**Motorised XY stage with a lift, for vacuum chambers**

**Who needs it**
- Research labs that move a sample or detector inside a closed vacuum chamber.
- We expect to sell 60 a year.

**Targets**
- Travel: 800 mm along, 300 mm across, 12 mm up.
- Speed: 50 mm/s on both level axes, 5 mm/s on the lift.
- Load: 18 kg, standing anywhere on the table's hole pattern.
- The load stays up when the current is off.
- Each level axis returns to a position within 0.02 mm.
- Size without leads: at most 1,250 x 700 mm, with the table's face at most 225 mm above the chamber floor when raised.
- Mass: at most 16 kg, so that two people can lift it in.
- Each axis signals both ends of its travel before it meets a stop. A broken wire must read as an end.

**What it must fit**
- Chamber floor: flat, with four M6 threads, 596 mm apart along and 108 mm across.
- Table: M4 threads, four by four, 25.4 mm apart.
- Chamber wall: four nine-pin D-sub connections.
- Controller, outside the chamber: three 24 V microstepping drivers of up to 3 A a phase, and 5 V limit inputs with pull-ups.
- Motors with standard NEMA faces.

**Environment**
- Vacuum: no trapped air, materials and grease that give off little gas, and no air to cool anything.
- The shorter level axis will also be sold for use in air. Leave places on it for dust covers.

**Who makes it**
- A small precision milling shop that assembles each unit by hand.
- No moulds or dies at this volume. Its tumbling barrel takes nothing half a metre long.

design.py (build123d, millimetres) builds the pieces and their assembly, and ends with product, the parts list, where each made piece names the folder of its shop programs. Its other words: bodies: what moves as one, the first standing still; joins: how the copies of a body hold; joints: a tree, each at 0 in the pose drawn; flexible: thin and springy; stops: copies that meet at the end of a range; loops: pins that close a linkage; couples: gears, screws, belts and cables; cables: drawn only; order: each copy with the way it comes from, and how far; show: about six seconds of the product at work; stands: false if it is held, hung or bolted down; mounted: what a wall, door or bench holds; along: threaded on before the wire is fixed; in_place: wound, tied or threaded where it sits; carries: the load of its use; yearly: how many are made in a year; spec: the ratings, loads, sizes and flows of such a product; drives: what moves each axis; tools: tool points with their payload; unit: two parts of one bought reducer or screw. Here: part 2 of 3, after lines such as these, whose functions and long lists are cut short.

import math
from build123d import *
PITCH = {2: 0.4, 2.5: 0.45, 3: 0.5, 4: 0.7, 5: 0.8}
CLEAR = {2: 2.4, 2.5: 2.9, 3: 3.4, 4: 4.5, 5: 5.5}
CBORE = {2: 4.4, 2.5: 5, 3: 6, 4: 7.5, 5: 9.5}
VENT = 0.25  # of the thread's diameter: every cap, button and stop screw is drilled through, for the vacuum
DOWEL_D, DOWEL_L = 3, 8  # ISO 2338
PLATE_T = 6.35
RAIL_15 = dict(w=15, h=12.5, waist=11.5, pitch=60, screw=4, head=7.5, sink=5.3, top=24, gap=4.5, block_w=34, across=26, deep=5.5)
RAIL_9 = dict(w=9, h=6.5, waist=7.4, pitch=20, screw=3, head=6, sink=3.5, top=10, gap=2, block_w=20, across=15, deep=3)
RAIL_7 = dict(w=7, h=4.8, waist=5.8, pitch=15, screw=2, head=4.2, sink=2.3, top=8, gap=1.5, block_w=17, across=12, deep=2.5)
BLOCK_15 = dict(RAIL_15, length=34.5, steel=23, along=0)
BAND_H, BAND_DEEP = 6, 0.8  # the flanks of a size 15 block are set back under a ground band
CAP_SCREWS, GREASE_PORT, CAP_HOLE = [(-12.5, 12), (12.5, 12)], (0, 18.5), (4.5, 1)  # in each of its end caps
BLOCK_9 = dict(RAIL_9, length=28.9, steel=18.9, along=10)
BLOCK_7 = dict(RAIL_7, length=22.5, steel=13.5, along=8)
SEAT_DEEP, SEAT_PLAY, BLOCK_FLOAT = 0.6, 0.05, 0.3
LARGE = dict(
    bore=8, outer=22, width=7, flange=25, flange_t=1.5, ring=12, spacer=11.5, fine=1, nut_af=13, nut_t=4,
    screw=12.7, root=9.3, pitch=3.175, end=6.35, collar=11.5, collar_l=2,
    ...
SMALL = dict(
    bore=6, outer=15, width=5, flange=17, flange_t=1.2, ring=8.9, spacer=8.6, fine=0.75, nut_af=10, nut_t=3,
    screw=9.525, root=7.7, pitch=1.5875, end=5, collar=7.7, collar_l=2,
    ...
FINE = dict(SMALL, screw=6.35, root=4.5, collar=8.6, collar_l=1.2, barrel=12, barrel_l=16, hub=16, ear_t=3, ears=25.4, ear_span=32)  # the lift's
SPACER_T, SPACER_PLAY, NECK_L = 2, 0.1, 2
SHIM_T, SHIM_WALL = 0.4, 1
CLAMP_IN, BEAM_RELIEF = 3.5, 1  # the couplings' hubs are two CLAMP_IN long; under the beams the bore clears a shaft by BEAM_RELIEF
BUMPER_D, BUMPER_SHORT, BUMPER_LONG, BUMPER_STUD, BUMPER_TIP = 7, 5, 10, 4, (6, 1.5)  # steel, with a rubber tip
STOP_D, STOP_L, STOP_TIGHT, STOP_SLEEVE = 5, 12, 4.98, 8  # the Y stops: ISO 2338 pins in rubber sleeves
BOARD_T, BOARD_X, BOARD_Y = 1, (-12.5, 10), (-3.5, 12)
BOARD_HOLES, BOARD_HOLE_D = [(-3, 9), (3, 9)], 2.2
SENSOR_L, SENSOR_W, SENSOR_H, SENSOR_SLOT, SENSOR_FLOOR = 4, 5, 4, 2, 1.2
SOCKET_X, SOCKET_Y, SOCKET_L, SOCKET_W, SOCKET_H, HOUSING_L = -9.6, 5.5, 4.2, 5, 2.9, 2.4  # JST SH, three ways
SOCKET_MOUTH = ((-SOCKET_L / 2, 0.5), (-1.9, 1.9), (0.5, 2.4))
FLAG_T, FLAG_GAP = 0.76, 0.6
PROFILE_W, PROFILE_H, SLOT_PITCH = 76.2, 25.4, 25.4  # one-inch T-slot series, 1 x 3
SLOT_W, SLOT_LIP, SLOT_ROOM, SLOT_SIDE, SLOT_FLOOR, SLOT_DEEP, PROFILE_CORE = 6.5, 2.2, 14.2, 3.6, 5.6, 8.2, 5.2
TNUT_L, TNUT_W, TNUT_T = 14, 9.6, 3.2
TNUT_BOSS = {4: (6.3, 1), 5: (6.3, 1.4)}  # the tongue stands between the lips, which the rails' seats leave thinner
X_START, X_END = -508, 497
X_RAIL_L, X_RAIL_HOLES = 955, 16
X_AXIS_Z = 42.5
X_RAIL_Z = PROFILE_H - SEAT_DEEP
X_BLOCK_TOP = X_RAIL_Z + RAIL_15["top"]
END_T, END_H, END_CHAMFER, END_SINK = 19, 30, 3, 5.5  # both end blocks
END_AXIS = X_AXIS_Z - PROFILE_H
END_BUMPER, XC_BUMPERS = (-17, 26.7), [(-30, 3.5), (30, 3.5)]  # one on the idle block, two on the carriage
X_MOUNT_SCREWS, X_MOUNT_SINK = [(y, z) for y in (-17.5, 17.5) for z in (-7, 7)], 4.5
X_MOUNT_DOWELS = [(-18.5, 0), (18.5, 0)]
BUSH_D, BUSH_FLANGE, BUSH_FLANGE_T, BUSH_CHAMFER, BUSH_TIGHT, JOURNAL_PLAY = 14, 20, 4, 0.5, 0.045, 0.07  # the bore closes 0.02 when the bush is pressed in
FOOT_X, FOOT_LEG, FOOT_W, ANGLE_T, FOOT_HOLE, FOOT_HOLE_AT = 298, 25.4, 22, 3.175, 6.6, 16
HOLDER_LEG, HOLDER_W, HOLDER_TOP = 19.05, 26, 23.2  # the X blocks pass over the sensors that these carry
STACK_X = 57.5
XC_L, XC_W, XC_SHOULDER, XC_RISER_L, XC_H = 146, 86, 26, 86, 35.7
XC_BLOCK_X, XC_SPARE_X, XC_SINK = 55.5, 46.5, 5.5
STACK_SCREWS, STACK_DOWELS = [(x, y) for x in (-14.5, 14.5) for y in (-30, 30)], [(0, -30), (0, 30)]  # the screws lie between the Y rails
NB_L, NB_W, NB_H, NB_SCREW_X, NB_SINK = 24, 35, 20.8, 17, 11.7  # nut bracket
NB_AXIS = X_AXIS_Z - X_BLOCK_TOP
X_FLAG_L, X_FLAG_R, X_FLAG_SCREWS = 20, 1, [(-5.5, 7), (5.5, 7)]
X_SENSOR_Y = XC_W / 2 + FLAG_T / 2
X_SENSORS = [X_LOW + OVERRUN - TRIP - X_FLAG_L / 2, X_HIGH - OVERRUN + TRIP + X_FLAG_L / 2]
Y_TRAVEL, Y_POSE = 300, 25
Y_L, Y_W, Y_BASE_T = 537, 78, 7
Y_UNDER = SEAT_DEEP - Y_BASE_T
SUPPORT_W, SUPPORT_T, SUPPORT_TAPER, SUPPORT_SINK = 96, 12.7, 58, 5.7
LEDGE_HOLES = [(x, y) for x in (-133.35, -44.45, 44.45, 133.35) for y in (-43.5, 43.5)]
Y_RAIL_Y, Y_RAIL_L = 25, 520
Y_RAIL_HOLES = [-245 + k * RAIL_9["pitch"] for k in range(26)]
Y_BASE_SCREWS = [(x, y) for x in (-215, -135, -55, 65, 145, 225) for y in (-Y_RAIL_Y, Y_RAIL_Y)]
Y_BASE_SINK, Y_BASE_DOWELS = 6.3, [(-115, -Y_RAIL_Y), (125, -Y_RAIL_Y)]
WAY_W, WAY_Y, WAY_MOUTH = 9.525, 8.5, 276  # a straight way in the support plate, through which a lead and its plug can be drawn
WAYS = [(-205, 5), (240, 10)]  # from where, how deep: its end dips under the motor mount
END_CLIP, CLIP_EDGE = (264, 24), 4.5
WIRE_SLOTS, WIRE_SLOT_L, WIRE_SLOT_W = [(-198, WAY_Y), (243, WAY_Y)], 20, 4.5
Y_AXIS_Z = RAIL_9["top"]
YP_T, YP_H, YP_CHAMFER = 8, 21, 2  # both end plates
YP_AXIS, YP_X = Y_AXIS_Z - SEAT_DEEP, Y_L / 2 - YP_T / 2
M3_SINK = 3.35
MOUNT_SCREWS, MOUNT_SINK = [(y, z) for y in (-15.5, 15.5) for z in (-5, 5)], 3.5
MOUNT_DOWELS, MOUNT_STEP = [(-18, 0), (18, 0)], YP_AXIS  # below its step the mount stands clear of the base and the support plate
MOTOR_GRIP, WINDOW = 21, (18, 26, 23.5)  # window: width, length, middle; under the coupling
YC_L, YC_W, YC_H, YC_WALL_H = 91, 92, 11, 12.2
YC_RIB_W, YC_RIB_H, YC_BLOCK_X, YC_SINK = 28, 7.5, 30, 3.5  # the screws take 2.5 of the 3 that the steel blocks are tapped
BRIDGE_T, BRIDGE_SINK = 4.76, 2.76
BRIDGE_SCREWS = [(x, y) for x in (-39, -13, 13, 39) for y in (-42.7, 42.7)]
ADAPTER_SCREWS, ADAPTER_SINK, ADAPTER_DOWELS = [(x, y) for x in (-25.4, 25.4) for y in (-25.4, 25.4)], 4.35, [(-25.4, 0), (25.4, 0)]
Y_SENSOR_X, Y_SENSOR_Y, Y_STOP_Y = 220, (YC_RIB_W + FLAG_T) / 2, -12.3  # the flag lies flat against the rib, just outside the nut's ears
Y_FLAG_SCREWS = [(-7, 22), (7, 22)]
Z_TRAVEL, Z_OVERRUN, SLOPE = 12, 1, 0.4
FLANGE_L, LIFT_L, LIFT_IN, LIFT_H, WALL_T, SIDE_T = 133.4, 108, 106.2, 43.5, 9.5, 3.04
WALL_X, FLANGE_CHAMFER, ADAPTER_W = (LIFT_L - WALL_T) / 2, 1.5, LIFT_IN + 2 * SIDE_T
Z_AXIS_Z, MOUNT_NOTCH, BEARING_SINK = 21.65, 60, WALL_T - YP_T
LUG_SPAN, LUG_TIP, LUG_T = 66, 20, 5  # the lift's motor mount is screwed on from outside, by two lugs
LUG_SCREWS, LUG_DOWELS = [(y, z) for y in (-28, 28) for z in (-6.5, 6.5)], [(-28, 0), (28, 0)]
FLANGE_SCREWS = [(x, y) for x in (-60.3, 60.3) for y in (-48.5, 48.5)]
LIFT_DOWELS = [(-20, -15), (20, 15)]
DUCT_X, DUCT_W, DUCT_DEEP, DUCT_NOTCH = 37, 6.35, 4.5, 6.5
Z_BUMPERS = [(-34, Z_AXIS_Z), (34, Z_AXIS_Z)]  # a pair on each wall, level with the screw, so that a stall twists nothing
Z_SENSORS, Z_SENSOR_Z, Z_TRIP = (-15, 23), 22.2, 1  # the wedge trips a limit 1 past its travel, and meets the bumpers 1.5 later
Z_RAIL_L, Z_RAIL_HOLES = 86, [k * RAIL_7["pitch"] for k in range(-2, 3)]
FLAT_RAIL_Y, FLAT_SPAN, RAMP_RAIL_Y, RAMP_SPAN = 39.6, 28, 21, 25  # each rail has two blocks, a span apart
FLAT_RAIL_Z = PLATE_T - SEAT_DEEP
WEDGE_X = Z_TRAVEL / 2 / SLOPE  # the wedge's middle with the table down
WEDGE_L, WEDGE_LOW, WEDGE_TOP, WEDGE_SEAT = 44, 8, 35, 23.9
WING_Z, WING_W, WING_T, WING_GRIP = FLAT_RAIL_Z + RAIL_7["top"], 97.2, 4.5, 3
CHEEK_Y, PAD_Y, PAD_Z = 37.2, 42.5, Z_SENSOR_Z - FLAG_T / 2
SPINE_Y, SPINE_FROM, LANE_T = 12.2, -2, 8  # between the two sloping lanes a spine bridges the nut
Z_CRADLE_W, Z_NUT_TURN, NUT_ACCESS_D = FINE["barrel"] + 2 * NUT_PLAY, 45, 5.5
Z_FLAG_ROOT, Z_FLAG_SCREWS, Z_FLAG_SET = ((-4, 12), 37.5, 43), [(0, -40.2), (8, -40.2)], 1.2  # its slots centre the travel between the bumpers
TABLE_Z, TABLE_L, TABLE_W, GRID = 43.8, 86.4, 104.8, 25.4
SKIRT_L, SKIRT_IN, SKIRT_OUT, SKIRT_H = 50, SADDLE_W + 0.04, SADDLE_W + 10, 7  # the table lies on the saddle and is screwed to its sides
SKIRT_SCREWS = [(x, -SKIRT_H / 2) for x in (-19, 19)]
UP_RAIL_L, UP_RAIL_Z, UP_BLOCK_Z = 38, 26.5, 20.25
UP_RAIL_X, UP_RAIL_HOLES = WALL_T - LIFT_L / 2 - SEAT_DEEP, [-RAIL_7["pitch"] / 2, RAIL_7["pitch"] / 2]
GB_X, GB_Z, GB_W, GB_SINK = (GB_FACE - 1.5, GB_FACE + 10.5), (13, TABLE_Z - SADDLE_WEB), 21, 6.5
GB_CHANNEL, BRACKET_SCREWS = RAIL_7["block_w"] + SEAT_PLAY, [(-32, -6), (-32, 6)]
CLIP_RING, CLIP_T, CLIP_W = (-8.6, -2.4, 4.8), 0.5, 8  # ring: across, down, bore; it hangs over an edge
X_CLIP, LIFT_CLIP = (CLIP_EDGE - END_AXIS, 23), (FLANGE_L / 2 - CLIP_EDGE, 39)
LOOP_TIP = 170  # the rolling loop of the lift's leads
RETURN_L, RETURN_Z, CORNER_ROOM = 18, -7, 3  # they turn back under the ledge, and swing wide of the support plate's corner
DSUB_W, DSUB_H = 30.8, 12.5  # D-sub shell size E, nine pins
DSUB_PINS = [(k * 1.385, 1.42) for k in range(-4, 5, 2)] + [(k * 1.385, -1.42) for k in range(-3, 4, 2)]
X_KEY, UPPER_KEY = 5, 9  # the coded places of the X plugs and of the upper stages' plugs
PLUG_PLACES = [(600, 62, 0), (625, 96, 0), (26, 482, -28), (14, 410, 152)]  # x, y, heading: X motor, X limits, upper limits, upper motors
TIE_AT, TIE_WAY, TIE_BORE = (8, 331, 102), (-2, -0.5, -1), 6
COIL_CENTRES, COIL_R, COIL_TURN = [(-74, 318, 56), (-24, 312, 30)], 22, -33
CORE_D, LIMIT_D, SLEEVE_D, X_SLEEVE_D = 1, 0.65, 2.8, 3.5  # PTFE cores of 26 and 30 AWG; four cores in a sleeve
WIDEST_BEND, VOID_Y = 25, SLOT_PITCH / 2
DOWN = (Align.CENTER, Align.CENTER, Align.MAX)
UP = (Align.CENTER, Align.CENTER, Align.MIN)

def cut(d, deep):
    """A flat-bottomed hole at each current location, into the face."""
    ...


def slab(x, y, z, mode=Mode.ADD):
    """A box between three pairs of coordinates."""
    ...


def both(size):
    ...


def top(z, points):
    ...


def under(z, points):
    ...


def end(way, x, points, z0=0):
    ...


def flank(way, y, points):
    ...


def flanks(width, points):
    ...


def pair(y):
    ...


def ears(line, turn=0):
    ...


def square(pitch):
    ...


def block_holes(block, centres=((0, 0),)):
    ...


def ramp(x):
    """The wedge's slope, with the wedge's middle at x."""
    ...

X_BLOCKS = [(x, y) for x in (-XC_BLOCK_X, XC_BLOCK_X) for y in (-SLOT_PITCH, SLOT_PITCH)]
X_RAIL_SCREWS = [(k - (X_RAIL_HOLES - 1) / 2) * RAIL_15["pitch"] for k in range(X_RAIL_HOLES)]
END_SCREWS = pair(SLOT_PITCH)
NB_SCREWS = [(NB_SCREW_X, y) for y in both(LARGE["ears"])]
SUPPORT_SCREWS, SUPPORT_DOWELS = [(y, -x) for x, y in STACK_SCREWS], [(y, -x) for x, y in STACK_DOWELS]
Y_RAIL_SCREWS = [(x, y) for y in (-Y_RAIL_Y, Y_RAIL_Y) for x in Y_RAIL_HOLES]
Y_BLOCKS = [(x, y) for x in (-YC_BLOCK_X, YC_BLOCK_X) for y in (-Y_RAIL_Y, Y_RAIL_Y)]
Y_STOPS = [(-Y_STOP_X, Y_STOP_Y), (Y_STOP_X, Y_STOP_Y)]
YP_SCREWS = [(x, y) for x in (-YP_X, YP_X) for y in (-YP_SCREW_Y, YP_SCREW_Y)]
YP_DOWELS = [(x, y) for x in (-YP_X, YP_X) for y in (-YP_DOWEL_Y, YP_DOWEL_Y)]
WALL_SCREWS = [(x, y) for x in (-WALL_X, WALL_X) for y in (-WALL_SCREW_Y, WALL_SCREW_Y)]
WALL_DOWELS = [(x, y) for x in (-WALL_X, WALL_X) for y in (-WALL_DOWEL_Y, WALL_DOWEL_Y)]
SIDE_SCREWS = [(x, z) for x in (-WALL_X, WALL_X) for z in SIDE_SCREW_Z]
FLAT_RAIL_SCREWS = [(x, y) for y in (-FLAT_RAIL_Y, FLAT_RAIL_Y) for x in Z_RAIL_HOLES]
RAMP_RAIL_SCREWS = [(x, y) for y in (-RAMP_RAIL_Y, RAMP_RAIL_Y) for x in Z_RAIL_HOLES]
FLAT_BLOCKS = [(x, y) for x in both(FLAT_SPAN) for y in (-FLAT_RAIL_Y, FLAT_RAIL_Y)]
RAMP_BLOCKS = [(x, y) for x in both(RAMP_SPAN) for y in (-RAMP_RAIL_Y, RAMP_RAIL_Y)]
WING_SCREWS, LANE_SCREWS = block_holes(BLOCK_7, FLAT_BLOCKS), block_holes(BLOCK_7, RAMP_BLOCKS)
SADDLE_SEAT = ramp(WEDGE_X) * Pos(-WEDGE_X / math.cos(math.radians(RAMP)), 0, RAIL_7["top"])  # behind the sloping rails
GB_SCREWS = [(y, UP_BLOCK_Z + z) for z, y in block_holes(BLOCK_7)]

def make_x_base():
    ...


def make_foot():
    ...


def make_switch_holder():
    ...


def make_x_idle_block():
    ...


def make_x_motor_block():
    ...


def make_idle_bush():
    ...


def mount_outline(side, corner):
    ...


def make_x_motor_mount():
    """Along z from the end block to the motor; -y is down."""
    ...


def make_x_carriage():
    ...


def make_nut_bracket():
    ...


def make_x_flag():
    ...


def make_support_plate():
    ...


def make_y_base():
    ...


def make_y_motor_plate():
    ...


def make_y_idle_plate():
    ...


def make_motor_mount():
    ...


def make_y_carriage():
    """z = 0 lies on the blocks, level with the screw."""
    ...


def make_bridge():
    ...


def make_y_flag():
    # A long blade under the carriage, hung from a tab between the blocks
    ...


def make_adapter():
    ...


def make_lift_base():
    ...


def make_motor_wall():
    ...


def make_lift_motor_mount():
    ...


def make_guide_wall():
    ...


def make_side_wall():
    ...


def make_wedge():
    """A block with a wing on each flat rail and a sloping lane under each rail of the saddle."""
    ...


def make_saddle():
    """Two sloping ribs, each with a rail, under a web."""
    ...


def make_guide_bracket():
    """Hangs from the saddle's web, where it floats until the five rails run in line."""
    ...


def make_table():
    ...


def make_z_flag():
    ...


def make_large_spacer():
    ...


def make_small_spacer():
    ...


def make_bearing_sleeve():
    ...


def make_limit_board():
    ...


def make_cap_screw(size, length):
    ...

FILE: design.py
def make_button_screw():
    with BuildPart() as screw:  # ISO 7380 M3x8
        with BuildSketch(Plane.XZ):
            with BuildLine():
                Polyline((1.3, 1.65), (0, 1.65), (0, -8), (1.15, -8), (1.5, -7.65), (1.5, 0), (2.85, 0), (2.85, 0.25))
                RadiusArc((2.85, 0.25), (1.3, 1.65), -3.5)
            make_face()
        revolve(axis=Axis.Z)
        with BuildSketch(Plane.XY.offset(1.65)):
            RegularPolygon(1, 6, major_radius=False)
        extrude(amount=-1.1, mode=Mode.SUBTRACT)
        Hole(VENT * 3 / 2)
    return screw.part


def make_dowel(d=DOWEL_D, length=DOWEL_L):
    with BuildPart() as pin:
        Cylinder(d / 2, length, align=UP)
        chamfer(pin.edges().filter_by(GeomType.CIRCLE), d / 10)
    return pin.part


def make_stop_sleeve():
    with BuildPart() as sleeve:
        Cylinder(STOP_SLEEVE / 2, STOP_L - Y_BASE_T, align=UP)
        Hole(STOP_D / 2 - 0.15)  # stretched over its pin
    return sleeve.part


def make_t_nut(size):
    with BuildPart() as nut:
        Box(TNUT_L, TNUT_W, TNUT_T, align=DOWN)
        chamfer(nut.edges().filter_by(Axis.X).group_by(Axis.Z)[0], 0.5)
        Box(TNUT_L, *TNUT_BOSS[size], align=UP)
        Hole(size / 2)
    return nut.part


def make_jam_nut(line):
    with BuildPart() as nut:
        with BuildSketch():
            RegularPolygon(line["nut_af"] / 2, 6, major_radius=False)
            Circle(line["bore"] / 2, mode=Mode.SUBTRACT)
        extrude(amount=line["nut_t"])
    return nut.part


def make_shim(line):
    with BuildPart() as shim:
        Cylinder(line["bore"] / 2 + SHIM_WALL, SHIM_T, align=UP)
        Hole((line["bore"] + SPACER_PLAY) / 2)
    return shim.part


def make_bumper(length):
    with BuildPart() as bumper:
        Cylinder(BUMPER_D / 2, length - BUMPER_TIP[1], align=UP)
        Cylinder(BUMPER_TIP[0] / 2, length, align=UP)
        fillet(bumper.edges().group_by(Axis.Z)[-1], 0.5)
        Cylinder(1.5, BUMPER_STUD, align=DOWN)
        Hole(VENT * 3 / 2)
    return bumper.part


def rail_bar(rail, length, play=0):
    w, n, h = rail["w"] / 2 + play, rail["waist"] / 2 + play, rail["h"]
    half = [(w, -play), (w, 0.45 * h), (n, 0.58 * h), (n, 0.68 * h), (w, 0.8 * h), (w, 0.95 * h + play), (w - 0.05 * h, h + play)]
    with BuildPart() as bar:
        with BuildSketch(Plane.YZ):
            Polygon(*half, *[(-y, z) for y, z in half[::-1]], align=None)
        extrude(amount=length / 2, both=True)
    return bar.part


def make_rail(rail, length, holes):
    with BuildPart() as bar:
        add(rail_bar(rail, length))
        with Locations(*top(rail["h"], [(x, 0) for x in holes])):
            cut(rail["head"], rail["sink"])
            cut(CLEAR[rail["screw"]], rail["h"])
    return bar.part


def make_block(block):
    with BuildPart() as part:
        slab(both(block["steel"]), both(block["block_w"]), (block["gap"], block["top"]))
        slab(both(block["length"]), both(block["block_w"] - 0.6), (block["gap"], block["top"] - 0.4))  # the end caps
        add(rail_bar(block, block["length"], 0.05), mode=Mode.SUBTRACT)
        if block is BLOCK_15:
            for side in (-1, 1):
                slab(both(block["steel"]), (side * (block["block_w"] / 2 - BAND_DEEP), side * block["block_w"]), (0, block["top"] - BAND_H), Mode.SUBTRACT)
                with Locations(*end(side, side * block["length"] / 2, CAP_SCREWS + [GREASE_PORT])):
                    cut(*CAP_HOLE)
        with Locations(*top(block["top"], block_holes(block))):
            cut(block["screw"], block["deep"])
    return part.part


def make_outer_ring(line, flanged=True):
    with BuildPart() as ring:
        Cylinder(line["outer"] / 2, line["width"], align=UP)
        if flanged:
            Cylinder(line["flange"] / 2, line["flange_t"], align=UP)
        chamfer(ring.edges().group_by(Axis.Z)[-1], 0.3)
        Hole(line["ring"] / 2 + 0.1)
        with Locations(*under(0, [(0, 0)]), *top(line["width"], [(0, 0)])):  # the shields lie a little back
            cut(line["outer"] - 2, 0.3)
    return ring.part


def make_inner_ring(line):
    with BuildPart() as ring:
        Cylinder(line["ring"] / 2, line["width"], align=UP)
        Hole(line["bore"] / 2)
    return ring.part


def lock_thread(line):
    """From and to, along the drive line, of the fine thread for the jam nuts."""
    return line["flange_t"] + SPACER_T / 2, line["coupling_at"] - 0.3


def acme_span(line, plate, length):
    start = -plate - line["flange_t"] - line["collar_l"]
    return start - length, start


def make_lead_screw(line, plate, length, journal=0, journal_l=0):
    """z = 0 is the outer face of the bearing plate; the thread runs toward -z."""
    r, root, p = line["screw"] / 2, line["root"] / 2, line["pitch"]
    low, high = acme_span(line, plate, length)
    slant = (r - root) * math.tan(math.radians(14.5))
    land, shoulder = p / 2 - slant, lock_thread(line)[1]
    tip, collar = line["coupling_at"] + 2 * CLAMP_IN, high + line["collar_l"]  # it ends with the coupling's hub
    points = [(0, tip), (line["end"] / 2 - 0.4, tip), (line["end"] / 2, tip - 0.4), (line["end"] / 2, shoulder)]
    points += [(line["bore"] / 2 - 0.3, shoulder), (line["bore"] / 2, shoulder - 0.3), (line["bore"] / 2, collar), (line["collar"] / 2, collar)]
    if line["collar"] > line["root"]:
        points.append((line["collar"] / 2, high))
    for k in range(int(length / p)):
        z = high - k * p
        points += [(root, z), (r, z - slant), (r, z - slant - land), (root, z - 2 * slant - land)]
    points.append((root, low - NECK_L))
    tail = low - NECK_L - journal_l
    if journal:
        points += [(journal / 2, low - NECK_L), (journal / 2, tail + 0.4), (journal / 2 - 0.4, tail)]
    with BuildPart() as screw:
        with BuildSketch(Plane.XZ):
            Polygon(*[*points, (0, tail)][::-1], align=None)
        revolve(axis=Axis.Z)
    return screw.part


def nut_sizes(line):
    """Radius of the fingers, and where the spring and the sleeve begin."""
    return line["screw"] / 2 + 1.3, 0.2 * line["barrel_l"], 0.6 * line["barrel_l"]


def make_nut(line):
    """Its flange bears on z = 0; three threaded fingers end in ramps."""
    # A spring pushes a sleeve up the ramps and closes the fingers on the screw
    finger, spring, sleeve = nut_sizes(line)
    with BuildPart() as nut:
        with BuildSketch():
            Circle(line["ear_span"] / 2)
            Rectangle(line["ear_span"] + 1, line["ear_w"], mode=Mode.INTERSECT)
            if line["hub"] > line["ear_w"]:
                Circle(line["hub"] / 2)
            with Locations(*ears(line)):
                Circle(line["bush"] / 2, mode=Mode.SUBTRACT)
        extrude(amount=-line["ear_t"])
        Cylinder(line["barrel"] / 2, spring, align=UP)
        Cylinder(finger, sleeve, align=UP)
        with Locations((0, 0, sleeve)):
            Cone(finger, finger + 0.9, line["barrel_l"] - sleeve, align=UP)
        Hole(line["screw"] / 2)
        with Locations((0, 0, line["barrel_l"] / 2)):
            with PolarLocations(finger, 3):
                Box(finger, 0.8, line["barrel_l"], align=UP, mode=Mode.SUBTRACT)
    return nut.part


def make_nut_bush(line):
    # Knurled and moulded into the flange: the screw clamps steel, not acetal
    with BuildPart() as bush:
        Cylinder(line["bush"] / 2, line["ear_t"], align=DOWN)
        Hole(CLEAR[line["ear_screw"]] / 2)
    return bush.part


def make_nut_spring(line):
    finger, spring, sleeve = nut_sizes(line)
    with BuildPart() as coil:
        with Locations((0, 0, spring)):
            Cylinder(line["barrel"] / 2 - 0.4, sleeve - spring, align=UP)
        Hole(finger + 0.5)
    return coil.part


def make_nut_sleeve(line):
    finger, _, sleeve = nut_sizes(line)
    with BuildPart() as ring:
        with Locations((0, 0, sleeve)):
            Cylinder(line["barrel"] / 2, line["barrel_l"] - sleeve, align=UP)
            Cone(finger, finger + 0.9, line["barrel_l"] - sleeve, align=UP, mode=Mode.SUBTRACT)
    return ring.part


def clamp_places(line):
    return flank(-1, -line["clamp_seat"], [(line["clamp_at"], z) for z in (CLAMP_IN, line["coupling_l"] - CLAMP_IN)])


def make_coupling(line):
    """A beam coupling with a slit clamp at each end; only its hubs touch the shafts."""
    r, length, hub = line["coupling"] / 2, line["coupling_l"], 2 * CLAMP_IN
    with BuildPart() as coupling:
        Cylinder(r, length, align=UP)
        chamfer(coupling.edges().filter_by(GeomType.CIRCLE), 0.4)
        Hole(line["end"] / 2 + 0.005)
        with Locations((0, 0, hub)):
            Cylinder(line["end"] / 2 + BEAM_RELIEF, length - 2 * hub, align=UP, mode=Mode.SUBTRACT)
        for z in ((0, hub), (length - hub, length)):
            slab((0, r), both(0.8), z, Mode.SUBTRACT)
        for k in range(7):
            z, way = hub + k * (length - 2 * hub - 0.5) / 6, (-1) ** k
            slab((-way * r / 2, way * r), (-r, r), (z, z + 0.5), Mode.SUBTRACT)
        with Locations(*clamp_places(line)):
            Cylinder(CBORE[line["clamp"]] / 2, r, align=UP, mode=Mode.SUBTRACT)
            cut(CLEAR[line["clamp"]], line["clamp_seat"])
            cut(line["clamp"], 2 * r)
    return coupling.part


def motor_slice(line, z, corner):
    with BuildPart() as body:
        with BuildSketch(Plane.XY.offset(z[0])):
            Polygon(*mount_outline(line["side"], corner), align=None)
            if line is LARGE and z[1] < 0:  # room for the screws' heads
                with Locations(*square(line["side"])):
                    RectangleRounded(19, 19, 4.5, mode=Mode.SUBTRACT)
        extrude(amount=z[1] - z[0])
    return body.part


def make_motor_caps(line):
    """The flange lies on z = 0, the body below it; the leads leave at +x."""
    with BuildPart() as caps:
        add(motor_slice(line, (-line["front"], 0), line["corner"]))
        add(motor_slice(line, (-line["length"], line["rear"] - line["length"]), line["corner"]))
        Cylinder(line["pilot"] / 2, line["boss"], align=UP)
        Hole(line["end"] / 2 + 0.1)
        with Locations(*top(0, square(line["holes"]))):
            cut(5.1, line["front"]) if line is LARGE else cut(3, 4.5)
        with Locations(*under(-line["length"], square(0.73 * line["side"] if line is SMALL else 30))):
            cut(5.6, 1.2)
        with Locations(*end(1, line["side"] / 2, [(0, line["rear"] / 2 - line["length"])])):
            cut(4.5, 4)
    return caps.part


def make_motor_stator(line):
    with BuildPart() as stator:
        add(motor_slice(line, (line["rear"] - line["length"], -line["front"]), line["corner"] + 2))
        Hole(0.31 * line["side"] + 0.2)
    return stator.part


def make_motor_rotor(line):
    with BuildPart() as rotor:
        with Locations((0, 0, line["shaft"])):
            Cylinder(line["end"] / 2, line["shaft"] + line["length"] - 1, align=DOWN)
        chamfer(rotor.edges().group_by(Axis.Z)[-1], 0.3)
        with Locations((0, 0, -line["front"] - 0.5)):
            Cylinder(0.31 * line["side"], line["length"] - line["front"] - line["rear"] - 1, align=DOWN)
    return rotor.part


def make_slot_sensor():
    with BuildPart() as sensor:
        Box(SENSOR_L, SENSOR_W, SENSOR_H, align=UP)
        slab(both(SENSOR_L), both(SENSOR_SLOT), (SENSOR_FLOOR, SENSOR_H), Mode.SUBTRACT)
    return sensor.part


def make_limit_socket():
    with BuildPart() as socket:
        Box(SOCKET_L, SOCKET_W, SOCKET_H, align=UP)
        slab(*SOCKET_MOUTH, Mode.SUBTRACT)
    return socket.part


def make_limit_plug():
    with BuildPart() as housing:
        slab((-SOCKET_L / 2 - HOUSING_L, -SOCKET_L / 2), both(SOCKET_W), (0.1, SOCKET_H - 0.1))
        slab(SOCKET_MOUTH[0], both(2 * SOCKET_MOUTH[1][1] + 0.03), SOCKET_MOUTH[2])  # a little tight: the friction lock
        slab((-SOCKET_L / 2 - HOUSING_L, -SOCKET_L / 2 - 0.5), both(3), (0.6, SOCKET_H - 0.6), Mode.SUBTRACT)  # for the three crimps
    return housing.part


def make_cable_tie():
    with BuildPart() as tie:
        Cylinder(TIE_BORE / 2 + 0.8, 2.5)
        with Locations((TIE_BORE / 2 + 1.8, 0)):
            Box(3.6, 4.5, 4.5)
        Hole(TIE_BORE / 2)
    return tie.part


def make_cable_clip():
    y, z, bore = CLIP_RING
    with BuildPart() as clip:
        slab(both(CLIP_W), (y, 4), (0, CLIP_T))
        with BuildSketch(Plane.YZ):
            with Locations((y, z)):
                Circle(bore / 2 + CLIP_T)
                Circle(bore / 2, mode=Mode.SUBTRACT)
        extrude(amount=CLIP_W / 2, both=True)
        Hole(CLEAR[4] / 2)
    return clip.part


def make_plug(key, pins=True):
    """The leads enter at the origin; pins or sockets face +x. At the key's place the pin is left out, or the socket blocked."""
    with BuildPart() as plug:
        slab((0, 8), both(19), both(10.7))
        slab((8, 9), both(DSUB_W), both(DSUB_H))
        with Locations(*end(1, 9, [(-12.5, 0), (12.5, 0)])):
            cut(3.1, 1)
        with BuildSketch(Plane.YZ.offset(9)) as shell:
            Trapezoid(17.8, 9.2, 80, rotation=180)
            fillet(shell.vertices(), 2.5)
            offset(amount=-0.45, mode=Mode.SUBTRACT if pins else Mode.INTERSECT)
            with Locations(*[place for number, place in enumerate(DSUB_PINS, 1) if number != key]):
                Circle(0.5, mode=Mode.ADD if pins else Mode.SUBTRACT)
        extrude(amount=6)
    return plug.part


# ================================================================ places
def drive_line(x, z):
    """z runs along the screw toward the motor, y is up."""
    return Location(Plane(origin=(x, 0, z), x_dir=(0, 1, 0), z_dir=(1, 0, 0)))


def placed(frame, places):
    return [frame * p for p in places]


FLIP = Rot(180, 0, 0)
X_CARRIAGE = Pos(STACK_X, 0, X_BLOCK_TOP)
SUPPORT = X_CARRIAGE * Pos(0, 0, XC_H) * Rot(0, 0, 90)
Y_STAGE = SUPPORT * Pos(0, 0, SUPPORT_T - Y_UNDER)
Y_CARRIAGE = Y_STAGE * Pos(Y_POSE, 0, Y_AXIS_Z)
BRIDGE = Y_CARRIAGE * Pos(0, 0, YC_WALL_H)
ADAPTER = BRIDGE * Pos(0, 0, BRIDGE_T) * Rot(0, 0, -90)
LIFT = ADAPTER * Pos(0, 0, PLATE_T)
WEDGE = LIFT * Pos(WEDGE_X, 0, 0)
TABLE = LIFT * Pos(0, 0, TABLE_Z)
UPRIGHT = LIFT * Location(Plane(origin=(UP_RAIL_X, 0, 0), x_dir=(0, 0, 1), z_dir=(1, 0, 0)))
END_BLOCKS = [Pos(X_START + END_T / 2, 0, PROFILE_H), Pos(X_END - END_T / 2, 0, PROFILE_H)]
FEET = [Pos(x, side * PROFILE_W / 2, 0) * Rot(0, 0, 90 - 90 * side) for side in (-1, 1) for x in (-FOOT_X, FOOT_X)]
HOLDERS = [Pos(x, PROFILE_W / 2, HOLDER_TOP) * Rot(0, 180, 0) for x in X_SENSORS]
SIDE_SLOTS = [Location(Plane(origin=(p.position.X, p.position.Y, PROFILE_H / 2), x_dir=(1, 0, 0), z_dir=(0, p.position.Y, 0))) for p in FEET + HOLDERS]
X_LINE = drive_line(X_END, X_AXIS_Z)
Y_LINE = Y_STAGE * drive_line(Y_L / 2, Y_AXIS_Z)
Z_LINE = LIFT * drive_line(LIFT_L / 2, Z_AXIS_Z)
SMALL_LINES = [Y_LINE, Z_LINE]
X_NUT = X_CARRIAGE * drive_line(0, NB_AXIS)
Y_NUT = Y_CARRIAGE * drive_line(-YC_L / 2, 0)
Z_NUT = WEDGE * drive_line(WEDGE_L / 2, Z_AXIS_Z) * Rot(0, 0, Z_NUT_TURN) * FLIP
X_MOTOR = X_LINE * Pos(0, 0, LARGE["mount_l"]) * FLIP
SMALL_MOTORS = [at * Pos(0, 0, SMALL["mount_l"]) * FLIP for at in SMALL_LINES]
BOARDS = [
    *[Pos(x, X_SENSOR_Y, HOLDER_TOP) for x in X_SENSORS],
    *[Y_STAGE * Pos(x, Y_SENSOR_Y, SEAT_DEEP) * Rot(0, 0, 180) for x in (-Y_SENSOR_X, Y_SENSOR_X)],
    *[LIFT * Pos(x, -LIFT_IN / 2, Z_SENSOR_Z) * Rot(-90, 0, 0) for x in Z_SENSORS],
]
X_THREAD = X_END - X_START - 2 * END_T - LARGE["flange_t"] - 2 * NECK_L - 1
Y_THREAD = Y_L - 2 * YP_T - SMALL["flange_t"] - 2 * NECK_L
Z_THREAD = 57
COILS = [Pos(*centre) * Rot(90, 0, 0) * Rot(0, COIL_TURN, 0) for centre in COIL_CENTRES]  # each hangs in its own xy plane
CLIPS = [
    Location(Plane(origin=(X_END + X_CLIP[1], LARGE["side"] / 2, X_AXIS_Z + X_CLIP[0]), x_dir=(-1, 0, 0), z_dir=(0, 1, 0))),
    SUPPORT * Pos(*LEDGE_HOLES[4], SUPPORT_T),
    SUPPORT * Pos(*LEDGE_HOLES[6], 0) * Rot(0, 180, 0),
    SUPPORT * Pos(*END_CLIP, 0) * Rot(0, 0, 90) * Rot(0, 180, 0),
    LIFT * Pos(*LIFT_CLIP, PLATE_T) * Rot(0, 0, 90),
]
TIE = Location(Plane(origin=TIE_AT, x_dir=(TIE_WAY[2], 0, -TIE_WAY[0]), z_dir=TIE_WAY))
PLUGS = [Pos(x, y, DSUB_H / 2) * Rot(0, 0, turn) for x, y, turn in PLUG_PLACES]


def thrust_pair(at, line, plate):
    return [at * Pos(0, 0, -plate - line["flange_t"]), at * Pos(0, 0, line["flange_t"]) * FLIP]


def jam_nuts(at, line):
    return [at * Pos(0, 0, line["flange_t"] + SPACER_T + k * line["nut_t"]) for k in (0, 1)]


def ear_screws(at, line):
    return placed(at, under(-line["ear_t"], ears(line)))


def shim_place(at, line):
    return at * Pos(0, 0, line["flange_t"] - line["width"]) * FLIP


X_BEARINGS = thrust_pair(X_LINE, LARGE, END_T)
SMALL_BEARINGS = [p for at in SMALL_LINES for p in thrust_pair(at, SMALL, YP_T)]
IDLE_BEARING = Y_LINE * Pos(0, 0, YP_T - Y_L) * FLIP
X_COUPLING = X_LINE * Pos(0, 0, LARGE["coupling_at"])
SMALL_COUPLINGS = [at * Pos(0, 0, SMALL["coupling_at"]) for at in SMALL_LINES]

if __name__ == "__main__":
    sizes = [(2, 4), (2, 5), (2, 6), (2, 10), (2.5, 8), (2.5, 10), (3, 6), (3, 8), (3, 10), (3, 25), (4, 6), (4, 12), (4, 14), (4, 20), (4, 25), (4, 30), (5, 10), (5, 16), (5, 30)]
    screw = {size: make_cap_screw(*size) for size in sizes}
    button, dowel, nut_m4, nut_m5 = make_button_screw(), make_dowel(), make_t_nut(4), make_t_nut(5)
    short_bumper, long_bumper, stop_pin, stop_sleeve = make_bumper(BUMPER_SHORT), make_bumper(BUMPER_LONG), make_dowel(STOP_D, STOP_L), make_stop_sleeve()
    foot, holder, side_wall, small_spacer = make_foot(), make_switch_holder(), make_side_wall(), make_small_spacer()
    board, sensor, socket, housing = make_limit_board(), make_slot_sensor(), make_limit_socket(), make_limit_plug()
    clip, small_shim = make_cable_clip(), make_shim(SMALL)
    x_rail, x_block = make_rail(RAIL_15, X_RAIL_L, X_RAIL_SCREWS), make_block(BLOCK_15)
    y_rail, y_block = make_rail(RAIL_9, Y_RAIL_L, Y_RAIL_HOLES), make_block(BLOCK_9)
    z_rail, z_block = make_rail(RAIL_7, Z_RAIL_L, Z_RAIL_HOLES), make_block(BLOCK_7)
    large_outer, large_inner, large_jam = make_outer_ring(LARGE), make_inner_ring(LARGE), make_jam_nut(LARGE)
    small_outer, small_inner, small_jam = make_outer_ring(SMALL), make_inner_ring(SMALL), make_jam_nut(SMALL)
    caps, stator, rotor, coupling = make_motor_caps(SMALL), make_motor_stator(SMALL), make_motor_rotor(SMALL), make_coupling(SMALL)
    x_bush, y_bush, z_bush = make_nut_bush(LARGE), make_nut_bush(SMALL), make_nut_bush(FINE)
    half = DOWEL_L / 2
    assembly = Compound(children=[
        # X stage
        Pos(X_START, 0, PROFILE_H / 2) * make_x_base(),  # X base-1
        *[p * foot for p in FEET],  # Foot
        *[p * holder for p in HOLDERS],  # Switch holder
        *[p * Pos(0, 0, ANGLE_T) * screw[5, 10] for p in SIDE_SLOTS],  # Angle screw
        *[p * Pos(0, 0, -SLOT_LIP) * nut_m5 for p in SIDE_SLOTS],  # T-nut M5
        *[p * Pos(x, y, -SLOT_LIP) * nut_m5 for p in END_BLOCKS for x, y in END_SCREWS],  # T-nut M5
        *[Pos(x, y, PROFILE_H - SLOT_LIP) * nut_m4 for y in (-SLOT_PITCH, SLOT_PITCH) for x in X_RAIL_SCREWS],  # T-nut M4
        *[Pos(0, y, X_RAIL_Z) * x_rail for y in (-SLOT_PITCH, SLOT_PITCH)],  # X rail
        *[Pos(x, y, X_RAIL_Z + RAIL_15["h"] - RAIL_15["sink"]) * screw[4, 14] for y in (-SLOT_PITCH, SLOT_PITCH) for x in X_RAIL_SCREWS],  # X rail screw
        *[Pos(STACK_X + x, y, X_RAIL_Z) * x_block for x, y in X_BLOCKS],  # X block
        END_BLOCKS[0] * make_x_idle_block(),  # X idle block-1
        END_BLOCKS[1] * make_x_motor_block(),  # X motor block-1
        *[at * p * screw[5, 30] for at in END_BLOCKS for p in top(END_H - END_SINK, END_SCREWS)],  # End block screw
        END_BLOCKS[0] * end(1, END_T / 2, [END_BUMPER])[0] * long_bumper,  # Long bumper-1
        drive_line(X_START, X_AXIS_Z) * make_idle_bush(),  # Idle bush-1
        *[p * large_outer for p in X_BEARINGS],  # X bearing outer
        *[p * large_inner for p in X_BEARINGS],  # X bearing inner
        shim_place(X_LINE, LARGE) * make_shim(LARGE),  # X shim-1
        shim_place(X_LINE, LARGE) * Pos(0, 0, SHIM_T) * make_bearing_sleeve(),  # Bearing sleeve-1
        X_LINE * make_lead_screw(LARGE, END_T, X_THREAD, LARGE["bore"] - JOURNAL_PLAY, END_T + BUSH_FLANGE_T),  # X lead screw-1
        X_NUT * make_nut(LARGE),  # X nut-1
        X_NUT * make_nut_spring(LARGE),  # X nut spring-1
        X_NUT * make_nut_sleeve(LARGE),  # X nut sleeve-1
        *[X_NUT * Pos(*p) * x_bush for p in ears(LARGE)],  # X nut bush
        *[p * screw[3, 10] for p in ear_screws(X_NUT, LARGE)],  # X nut screw
        X_LINE * Pos(0, 0, LARGE["flange_t"]) * make_large_spacer(),  # Large spacer-1
        *[p * large_jam for p in jam_nuts(X_LINE, LARGE)],  # X jam nut
        X_COUPLING * make_coupling(LARGE),  # X coupling-1
        *[X_COUPLING * p * screw[3, 10] for p in clamp_places(LARGE)],  # X clamp screw
        X_LINE * make_x_motor_mount(),  # X motor mount-1
        *[X_LINE * p * dowel for p in top(-half, X_MOUNT_DOWELS)],  # X mount dowel
        *[END_BLOCKS[1] * p * screw[4, 20] for p in end(-1, X_MOUNT_SINK - END_T / 2, X_MOUNT_SCREWS, END_AXIS)],  # X mount screw
        X_MOTOR * make_motor_caps(LARGE),  # X motor caps-1
        X_MOTOR * make_motor_stator(LARGE),  # X motor stator-1
        X_MOTOR * make_motor_rotor(LARGE),  # X motor rotor-1
        *[X_MOTOR * p * screw[4, 12] for p in under(-LARGE["front"], square(LARGE["holes"]))],  # X motor screw
        X_CARRIAGE * make_x_carriage(),  # X carriage-1
        *[X_CARRIAGE * p * screw[4, 25] for p in top(XC_SHOULDER - XC_SINK, block_holes(BLOCK_15, X_BLOCKS))],  # X block screw
        *[X_CARRIAGE * p * short_bumper for p in end(1, XC_L / 2, XC_BUMPERS)],  # Short bumper
        X_CARRIAGE * make_nut_bracket(),  # Nut bracket-1
        *[X_CARRIAGE * p * screw[4, 30] for p in top(XC_H - NB_SINK, NB_SCREWS)],  # Nut bracket screw
        X_CARRIAGE * Pos(0, XC_W / 2 + FLAG_T, 0) * Rot(90, 0, 0) * make_x_flag(),  # X flag-1
        *[X_CARRIAGE * p * screw[3, 6] for p in flank(1, XC_W / 2 + FLAG_T, X_FLAG_SCREWS)],  # X flag screw
        *[X_CARRIAGE * p * dowel for p in top(XC_H - half, STACK_DOWELS)],  # Carriage dowel
        # Y stage
        SUPPORT * make_support_plate(),  # Support plate-1
        *[SUPPORT * p * screw[5, 16] for p in top(SUPPORT_T - SUPPORT_SINK, SUPPORT_SCREWS)],  # Support screw

        *[SUPPORT * p * dowel for p in top(SUPPORT_T - half, Y_BASE_DOWELS)],  # Support dowel
        Y_STAGE * make_y_base(),  # Y base-1
        *[SUPPORT * p * screw[4, 12] for p in under(Y_BASE_SINK, Y_BASE_SCREWS)],  # Y base screw
        *[Y_STAGE * Pos(0, y, 0) * y_rail for y in (-Y_RAIL_Y, Y_RAIL_Y)],  # Y rail
        *[Y_STAGE * p * screw[3, 8] for p in top(RAIL_9["h"] - RAIL_9["sink"], Y_RAIL_SCREWS)],  # Y rail screw
        *[Y_STAGE * Pos(Y_POSE + x, y, 0) * y_block for x, y in Y_BLOCKS],  # Y block
        *[Y_STAGE * p * stop_pin for p in top(Y_UNDER, Y_STOPS)],  # Stop pin
        *[Y_STAGE * p * stop_sleeve for p in top(SEAT_DEEP, Y_STOPS)],  # Stop sleeve
        Y_STAGE * Pos(-YP_X, 0, SEAT_DEEP) * make_y_idle_plate(),  # Y idle plate-1
        Y_STAGE * Pos(YP_X, 0, SEAT_DEEP) * make_y_motor_plate(),  # Y motor plate-1
        *[Y_STAGE * p * dowel for p in top(SEAT_DEEP - half, YP_DOWELS)],  # Plate dowel
        *[Y_STAGE * p * screw[3, 10] for p in under(Y_UNDER + M3_SINK, YP_SCREWS)],  # Plate screw
        IDLE_BEARING * make_outer_ring(SMALL, flanged=False),  # Idle bearing outer-1
        IDLE_BEARING * small_inner,  # Idle bearing inner-1
        Y_LINE * make_lead_screw(SMALL, YP_T, Y_THREAD, SMALL["bore"], SMALL["width"]),  # Y lead screw-1
        Y_NUT * make_nut(SMALL),  # Y nut-1
        Y_NUT * make_nut_spring(SMALL),  # Y nut spring-1
        Y_NUT * make_nut_sleeve(SMALL),  # Y nut sleeve-1
        *[Y_NUT * Pos(*p) * y_bush for p in ears(SMALL)],  # Y nut bush
        Y_CARRIAGE * make_y_carriage(),  # Y carriage-1
        *[Y_CARRIAGE * p * screw[3, 10] for p in top(YC_H - YC_SINK, block_holes(BLOCK_9, Y_BLOCKS))],  # Y block screw
        Y_CARRIAGE * make_y_flag(),  # Y flag-1
        *[Y_CARRIAGE * p * screw[2, 4] for p in under(-FLAG_T, Y_FLAG_SCREWS)],  # Y flag screw
        BRIDGE * make_bridge(),  # Bridge-1
        *[BRIDGE * p * screw[2.5, 8] for p in top(BRIDGE_T - BRIDGE_SINK, BRIDGE_SCREWS)],  # Bridge screw
        *[ADAPTER * p * dowel for p in top(-half, ADAPTER_DOWELS)],  # Bridge dowel
        ADAPTER * make_adapter(),  # Adapter-1
        *[ADAPTER * p * screw[4, 6] for p in top(PLATE_T - ADAPTER_SINK, ADAPTER_SCREWS)],  # Adapter screw
        *[LIFT * p * dowel for p in top(-half, LIFT_DOWELS)],  # Adapter dowel
        # the drive line that Y and the lift share
        *[p * small_outer for p in SMALL_BEARINGS],  # Thrust bearing outer
        *[p * small_inner for p in SMALL_BEARINGS],  # Thrust bearing inner
        *[shim_place(at, SMALL) * small_shim for at in SMALL_LINES],  # Shim
        *[at * Pos(0, 0, SMALL["flange_t"]) * small_spacer for at in SMALL_LINES],  # Small spacer
        *[p * small_jam for at in SMALL_LINES for p in jam_nuts(at, SMALL)],  # Jam nut
        *[p * coupling for p in SMALL_COUPLINGS],  # Coupling
        *[at * p * screw[2.5, 8] for at in SMALL_COUPLINGS for p in clamp_places(SMALL)],  # Clamp screw
        Y_LINE * make_motor_mount(),  # Motor mount-1
        Z_LINE * make_lift_motor_mount(),  # Lift motor mount-1
        *[Y_LINE * p * screw[3, 10] for p in under(MOUNT_SINK - YP_T, MOUNT_SCREWS)],  # Mount screw
        *[Z_LINE * p * screw[3, 10] for p in top(LUG_T, LUG_SCREWS)],  # Mount screw
        *[at * p * dowel for at, places in zip(SMALL_LINES, (MOUNT_DOWELS, LUG_DOWELS)) for p in top(-half, places)],  # Mount dowel
        *[p * caps for p in SMALL_MOTORS],  # Motor caps
        *[p * stator for p in SMALL_MOTORS],  # Motor stator
        *[p * rotor for p in SMALL_MOTORS],  # Motor rotor
        *[at * p * screw[3, 25] for at in SMALL_MOTORS for p in top(MOTOR_GRIP, square(SMALL["holes"]))],  # Motor screw
        *[p * screw[2.5, 10] for p in ear_screws(Y_NUT, SMALL) + ear_screws(Z_NUT, FINE)],  # Nut screw
        # lift
        LIFT * make_lift_base(),  # Lift base-1
        *[LIFT * p * screw[4, 12] for p in top(PLATE_T, FLANGE_SCREWS)],  # Flange screw
        LIFT * Pos(-WALL_X, 0, 0) * make_guide_wall(),  # Guide wall-1
        LIFT * Pos(WALL_X, 0, 0) * make_motor_wall(),  # Motor wall-1
        *[LIFT * p * dowel for p in top(PLATE_T - half, WALL_DOWELS)],  # Wall dowel
        *[LIFT * p * screw[3, 8] for p in under(M3_SINK, WALL_SCREWS)],  # Wall screw
        *[LIFT * Pos(0, y, 0) * Rot(90, 0, 0) * side_wall for y in (-LIFT_IN / 2, LIFT_IN / 2 + SIDE_T)],  # Side wall
        *[LIFT * p * button for p in flanks(ADAPTER_W, SIDE_SCREWS)],  # Side screw
        *[LIFT * p * short_bumper for way in (1, -1) for p in end(way, way * (WALL_T - LIFT_L / 2), Z_BUMPERS)],  # Short bumper
        *[LIFT * Pos(x, y, FLAT_RAIL_Z) * z_rail for x, y in pair(FLAT_RAIL_Y)],  # Lift rail
        *[LIFT * SADDLE_SEAT * Pos(*p) * FLIP * z_rail for p in pair(RAMP_RAIL_Y)],  # Lift rail
        *[LIFT * p * screw[2, 6] for p in top(FLAT_RAIL_Z + RAIL_7["h"] - RAIL_7["sink"], FLAT_RAIL_SCREWS)],  # Lift rail screw
        *[LIFT * SADDLE_SEAT * p * screw[2, 6] for p in under(RAIL_7["sink"] - RAIL_7["h"], RAMP_RAIL_SCREWS)],  # Lift rail screw
        *[WEDGE * Pos(x, y, FLAT_RAIL_Z) * z_block for x, y in FLAT_BLOCKS],  # Lift block
        *[WEDGE * ramp(0) * Pos(x, y, RAIL_7["top"]) * FLIP * z_block for x, y in RAMP_BLOCKS],  # Lift block
        WEDGE * make_wedge(),  # Wedge-1
        *[WEDGE * p * screw[2, 5] for p in top(WING_Z + WING_GRIP, WING_SCREWS)],  # Wedge screw
        *[WEDGE * ramp(0) * p * screw[2, 10] for p in under(-LANE_T, LANE_SCREWS)],  # Lane screw
        WEDGE * Pos(0, 0, PAD_Z) * make_z_flag(),  # Z flag-1
        *[WEDGE * p * screw[2, 4] for p in top(PAD_Z + FLAG_T, Z_FLAG_SCREWS)],  # Z flag screw
        Z_LINE * make_lead_screw(FINE, YP_T, Z_THREAD),  # Z lead screw-1
        Z_NUT * make_nut(FINE),  # Z nut-1
        Z_NUT * make_nut_spring(FINE),  # Z nut spring-1
        Z_NUT * make_nut_sleeve(FINE),  # Z nut sleeve-1
        *[Z_NUT * Pos(*p) * z_bush for p in ears(FINE)],  # Z nut bush
        LIFT * make_saddle(),  # Saddle-1
        *[LIFT * p * screw[3, 8] for p in top(TABLE_Z - M3_SINK, BRACKET_SCREWS)],  # Saddle screw
        UPRIGHT * Pos(UP_RAIL_Z, 0, 0) * make_rail(RAIL_7, UP_RAIL_L, UP_RAIL_HOLES),  # Upright rail-1
        *[UPRIGHT * Pos(UP_RAIL_Z + z, 0, RAIL_7["h"] - RAIL_7["sink"]) * screw[2, 6] for z in UP_RAIL_HOLES],  # Upright rail screw
        UPRIGHT * Pos(UP_BLOCK_Z, 0, 0) * z_block,  # Upright block-1
        LIFT * make_guide_bracket(),  # Guide bracket-1
        *[LIFT * p * screw[2, 6] for p in end(1, GB_X[1] - GB_SINK, GB_SCREWS)],  # Guide bracket screw
        TABLE * make_table(),  # Table-1
        *[TABLE * p * screw[3, 10] for p in flanks(SKIRT_OUT, SKIRT_SCREWS)],  # Table screw
        # limits and plugs
        *[p * board for p in BOARDS],  # Limit board
        *[p * Pos(0, 0, BOARD_T) * sensor for p in BOARDS],  # Slot sensor
        *[p * Pos(SOCKET_X, SOCKET_Y, BOARD_T) * socket for p in BOARDS],  # Limit socket
        *[p * Pos(SOCKET_X, SOCKET_Y, BOARD_T) * housing for p in BOARDS],  # Limit plug
        *[at * p * screw[2, 4] for at in BOARDS for p in top(BOARD_T, BOARD_HOLES)],  # Board screw
        *[p * clip for p in CLIPS],  # Cable clip
        *[p * Pos(0, 0, CLIP_T) * screw[4, 6] for p in CLIPS],  # Clip screw
        PLUGS[0] * make_plug(X_KEY),  # X plug-1
        PLUGS[1] * make_plug(X_KEY, pins=False),  # X signal plug-1
        PLUGS[2] * make_plug(UPPER_KEY, pins=False),  # Signal plug-1
        PLUGS[3] * make_plug(UPPER_KEY),  # Plug-1
        TIE * make_cable_tie(),  # Cable tie-1
    ])


# ================================================================ product
def spot(frame, x=0, y=0, z=0):
    return list((frame * Pos(x, y, z)).position)


def copies(name, first, last=None):
    """copies("Foot", 4) names all four; copies("Foot", 3, 4) the last two."""
    first, last = (1, first) if last is None else (first, last)
    return [f"{name}-{k}" for k in range(first, last + 1)]


def one(*names, n=1):
    return [f"{name}-{n}" for name in names]


def made(name, material="aluminium 6061-T6", finish="aluminium"):
    return {name: {"folder": name.lower().replace(" ", "_"), "material": material, "finish": finish}}


def unit(name, material, finish, grams, threads=None):
    return {"bought": name, "material": material, "finish": finish, "grams": grams, **({"threads": threads} if threads else {})}


def thread(male, d, start, stop, pitch=None):
    return {"male": male, "d": d, "pitch": pitch or PITCH[d], "from": list(start), "to": list(stop)}


def standard(name, *uses, grade=304):
    return {use: {"bought": name, "material": f"stainless steel {grade}", "finish": "stainless steel"} for use in uses}


def guide(prefix, name, block, rail_grams, block_grams):
    holes = [thread(False, block["screw"], (x, y, block["top"]), (x, y, block["top"] - block["deep"])) for x, y in block_holes(block)]
    return {f"{prefix} rail": unit(name, "stainless steel 440C", "#8e8b93 steel", rail_grams), f"{prefix} block": unit(name, "stainless steel 440C", "ground steel", block_grams, holes)}


def screw_set(axis, name, line, plate, length, grams):
    (low, high), (a, b) = acme_span(line, plate, length), lock_thread(line)
    # The Acme thread is listed by its pitch, from crest to crest and a few turns short of its free end; its starts stand in the name
    crest, turns = high - line["pitch"] / 4, 4 * int(((high - low) / line["pitch"] - 1) / 4)
    threads = [thread(True, line["screw"], (0, 0, crest - turns * line["pitch"]), (0, 0, crest), line["pitch"]), thread(True, line["bore"], (0, 0, a), (0, 0, b), line["fine"])]
    return {
        f"{axis} lead screw": unit(name, "stainless steel 303", "#77737a steel", grams[0], threads),
        f"{axis} nut": unit(name, "acetal (POM)", "#e4dedd plastic", grams[1], [thread(False, line["screw"], (0, 0, -line["ear_t"]), (0, 0, line["barrel_l"]), line["pitch"])]),
        f"{axis} nut spring": unit(name, "stainless spring steel 301", "stainless steel", 1),
        f"{axis} nut sleeve": unit(name, "acetal (POM)", "#e4dedd plastic", 1),
        f"{axis} nut bush": unit(name, "stainless steel 303", "stainless steel", grams[2]),
    }


def bearing(prefix, name, grams):
    return {f"{prefix} outer": unit(name, "stainless steel 440C", "#55535a steel", grams[0]), f"{prefix} inner": unit(name, "stainless steel 440C", "ground steel", grams[1])}


def clamp_threads(line):
    return [thread(False, line["clamp"], (line["clamp_at"], 0.4, z), (line["clamp_at"], line["coupling"] / 2 - 2.5, z)) for z in (CLAMP_IN, line["coupling_l"] - CLAMP_IN)]


def put(names, way=(0, 0, 1), travel=40):
    return {"put": [names] if isinstance(names, str) else names, "from": list(way), "travel": travel}


def group(name, *steps):
    return {"group": name, "steps": list(steps)}


def first(names):
    return {"put": [names] if isinstance(names, str) else names}


PX, NX, PY, NY, PZ, NZ = (1, 0, 0), (-1, 0, 0), (0, 1, 0), (0, -1, 0), (0, 0, 1), (0, 0, -1)
UP_RAMP, UNDER_RAMP = (1, 0, SLOPE), (SLOPE, 0, -1)
MOUNTS = {1: "Motor mount-1", 2: "Lift motor mount-1"}


def back(way):
    return tuple(-v for v in way)


def screw_unit(axis):
    return one(f"{axis} lead screw", f"{axis} nut", f"{axis} nut spring", f"{axis} nut sleeve") + copies(f"{axis} nut bush", 2)


def board_steps(n, way=PZ, mouth=NX):
    parts = group(f"board {n}", first(f"Limit board-{n}"), put(one("Slot sensor", "Limit socket", n=n), way, 10), put(f"Limit plug-{n}", mouth, 8))
    return [parts, put(f"@board {n}", way, 20), put(copies("Board screw", 2 * n - 1, 2 * n), way, 15)]


def screw_steps(screw, prefix, n, way, *rings):
    """A lead screw with its thrust pair, and the rings that lie between the two bearings."""
    near, far = (one(f"{prefix} outer", f"{prefix} inner", n=k) for k in (n, n + 1))
    return [put(near, back(way), 15), put(screw, back(way), 60), *[put(ring, way, 45) for ring in rings], put(far, way, 35)]


def lock_steps(n, way):
    """Spacer, jam nuts and the mount's dowels of Y (1) or the lift (2)."""
    return [put(f"Small spacer-{n}", way, 25), put(f"Jam nut-{2 * n - 1}", way, 25), put(f"Jam nut-{2 * n}", way, 25), put(copies("Mount dowel", 2 * n - 1, 2 * n), way, 15)]


def motor_steps(n, way):
    """Mount, coupling and motor of Y (1) or the lift (2); the mount's screws come from the plate's side in Y."""
    motor = group(
        f"motor {n}", first(one("Motor caps", "Motor stator", "Motor rotor", n=n)),
        put(f"Coupling-{n}", back(way), 30), put(f"Clamp screw-{2 * n}", NZ, 20),
        put(MOUNTS[n], back(way), 50), put(copies("Motor screw", 4 * n - 3, 4 * n), back(way), 55),
    )
    return [motor, put(f"@motor {n}", way, 30), put(copies("Mount screw", 4 * n - 3, 4 * n), back(way) if n == 1 else way, 20), put(f"Clamp screw-{2 * n - 1}", NZ, 30)]


def board_parts(a, b):
    return [c for name in ("Limit board", "Slot sensor", "Limit socket", "Limit plug") for c in copies(name, a, b)] + copies("Board screw", 2 * a - 1, 2 * b)


def small_drive(n):
    """The standing and the turning copies of Y's (1) or the lift's (2) drive line."""
    still = [MOUNTS[n], *one("Motor caps", "Motor stator", n=n), *[c for name in ("Thrust bearing outer", "Mount dowel") for c in copies(name, 2 * n - 1, 2 * n)]]
    still += copies("Mount screw", 4 * n - 3, 4 * n) + copies("Motor screw", 4 * n - 3, 4 * n)
    turning = [*one("Small spacer", "Shim", "Coupling", "Motor rotor", n=n), *[c for name in ("Thrust bearing inner", "Jam nut", "Clamp screw") for c in copies(name, 2 * n - 1, 2 * n)]]
    return still, turning


def run(body, frame, *points):
    return [(body, Vector(spot(frame, *p))) for p in points]


def beside(points, *shift):
    return [(body, p + Vector(shift)) for body, p in points]


def lead(d, colour, corners):
    """A cable along a chain of corners, each rounded as widely as its neighbours allow."""
    legs = [b - a for (_, a), (_, b) in zip(corners, corners[1:])]
    room = [leg.length if k in (0, len(legs) - 1) else leg.length / 2 for k, leg in enumerate(legs)]
    ways = [leg.normalized() for leg in legs]
    through = [(*corners[0], ways[0])]
    for (body, p), u, v, m, n in zip(corners[1:], ways, ways[1:], room, room[1:]):
        reach = min(m, n, WIDEST_BEND * math.tan(math.radians(u.get_angle(v)) / 2))
        through += [(body, p - u * reach, u), (body, p + v * reach, v)]
    through.append((*corners[-1], ways[-1]))
    through = through[:1] + [b for a, b in zip(through, through[1:]) if (b[1] - a[1]).length > 0.1]
    return {"d": d, "finish": f"{colour} plastic", "through": [[body, list(p), list(way)] for body, p, way in through]}


def limit_cores(corners):
    """5 V, signal and ground, side by side."""
    return [lead(LIMIT_D, colour, beside(corners, *[0.7 * LIMIT_D * k] * 3)) for k, colour in zip((-1, 0, 1), ("#b0352f", "#6b4630", "#2c2a2b"))]


def coiled(n, strand, corners):
    """Spare length, wound from the left side; the strands twist about each other."""
    points = []
    for k in range(corners):
        turn, twist = math.radians(210 + 60 * k), 1.3 * strand + 0.45 * k
        r = COIL_R / math.cos(math.pi / 6) + 1.8 * math.cos(twist)
        points.append((r * math.cos(turn), r * math.sin(turn), 1.8 * math.sin(twist) - 0.3 * k))
    return run("x carriage", COILS[n], *points)


def to_plug(n, pin, out=20):
    return run("frame", PLUGS[n], (-out, 1.4 * pin, 0), (0, 1.4 * pin, 0))


def from_socket(body, n, out):
    return run(body, BOARDS[n], *[(SOCKET_X - x, SOCKET_Y, BOARD_T + SOCKET_H / 2) for x in (SOCKET_L / 2 + 1.2, out)])


def from_motor(body, at, line, out, across=0):
    return run(body, at, *[(line["side"] / 2 + x, across, line["rear"] / 2 - line["length"]) for x in (-3.5, out)])


def tied(x, y):
    return run("x carriage", TIE, (x, y, -14), (x, y, 11))


def upper_limit(k, points):
    """From the last clip through the first coil to the plug of the upper limits."""
    hanging = run("x carriage", HERE, (-66, 325, 93), (-95, 330, 70))
    return points + last_clip(LAY[k]) + tied(k % 2 - 0.5, 0.6 + k // 2) + beside(hanging, 0, 0.9 * (k % 2), 0.9 * k - 1.3) + coiled(0, k, 16) + to_plug(2, 2 * k - 3, 12)


def upper_motor(k, points):
    """From the Y motor through the second coil to the plug of the upper motors."""
    hanging = run("x carriage", HERE, (-27, 322, 79), (-44, 324, 50))
    return points + tied(*((k - 1.5, -1.6) if k < 4 else (0, -0.2))) + beside(hanging, 0.7 * k - 1.4, 0.9 * (k % 2), 0) + coiled(1, k, 18) + to_plug(3, 2 * k - 4, 14)


def clipped(body, n, across, *stations):
    """Along the axis of a clip's ring, so far off its middle."""
    y, z, _ = CLIP_RING
    return run(body, CLIPS[n], *[(x, y + 0.7 * across, z + 0.7 * across) for x in stations])


def x_clip(side):
    return clipped("frame", 0, 0.7 * side, 10, -10) + run("frame", HERE, (535, 45, 8), (548, 82 + 2 * side, 2)) + to_plug(1, 2 * side)


def last_clip(across):
    return clipped("x carriage", 3, across, 3, -13) + beside(run("x carriage", HERE, (24, 296, 99)), 0.7 * across, 0, 0.7 * across)


def y_limit(k):
    """Down through the base, along the cable way, and round to the last clip."""
    (_, shallow), (dip, deep) = WAYS
    x, y, z = WIRE_SLOTS[k][0] + 4, WAY_Y + 2 * k - 1, SUPPORT_T - shallow + 1.6
    way = run("x carriage", SUPPORT, (x, y, z), (x + 20, y, z), (dip, y, z)) if k == 0 else run("x carriage", SUPPORT, (x, y, z - 2))
    mouth = run("x carriage", SUPPORT, (dip + 16, y, SUPPORT_T - deep + 2), (END_CLIP[0] - CLIP_RING[0], y, SUPPORT_T - deep + 1.5))
    return upper_limit(k, from_socket("x carriage", 2 + k, 10.5) + way + mouth)


def service_loop(across):
    """Both clips point to the Y motor, so the loop rolls between them and stays above the X screw; the bundle returns under the ledge."""
    upper, lower = clipped("y carriage", 4, across, -13, 4), clipped("x carriage", 1, across, 0, -RETURN_L)
    tip = [(body, Vector(p.X, LOOP_TIP, p.Z)) for body, p in (upper[-1], lower[0])]
    ledge, across_end = LEDGE_HOLES[4][1] + CLIP_RING[0], END_CLIP[0] - CLIP_RING[0]
    turn = beside(run("x carriage", SUPPORT, (LEDGE_HOLES[4][0] - RETURN_L, ledge, RETURN_Z), (60, ledge, RETURN_Z)), -0.7 * across, 0, 0)
    corner = beside(run("x carriage", SUPPORT, (across_end + CORNER_ROOM, ledge, -CLIP_RING[1])), 0, 0, 0.7 * across)
    return upper + tip + lower + turn + clipped("x carriage", 2, across, 30, -60) + corner + clipped("x carriage", 3, across, 25)


def z_limit(k):
    x, y, z = Z_SENSORS[k] + SOCKET_X - 10, 1.3 + 1.5 * k - LIFT_IN / 2, PLATE_T + 1
    duct, low = DUCT_X + 1 - 2 * k, PLATE_T - DUCT_DEEP + 1.5
    inside = run("y carriage", LIFT, (x, y, z), (duct, y, z), (duct, y + 4, low), (duct, 0, low), (duct, 52, low), (duct, 62 + 2 * k, low))
    round_flange = run("y carriage", LIFT, (81 + 2 * k, 62 + 2 * k, low), (81 + 2 * k, 26, low))
    return upper_limit(2 + k, from_socket("y carriage", 4 + k, 10) + inside + round_flange + service_loop(LAY[2 + k]))


HERE = Location()
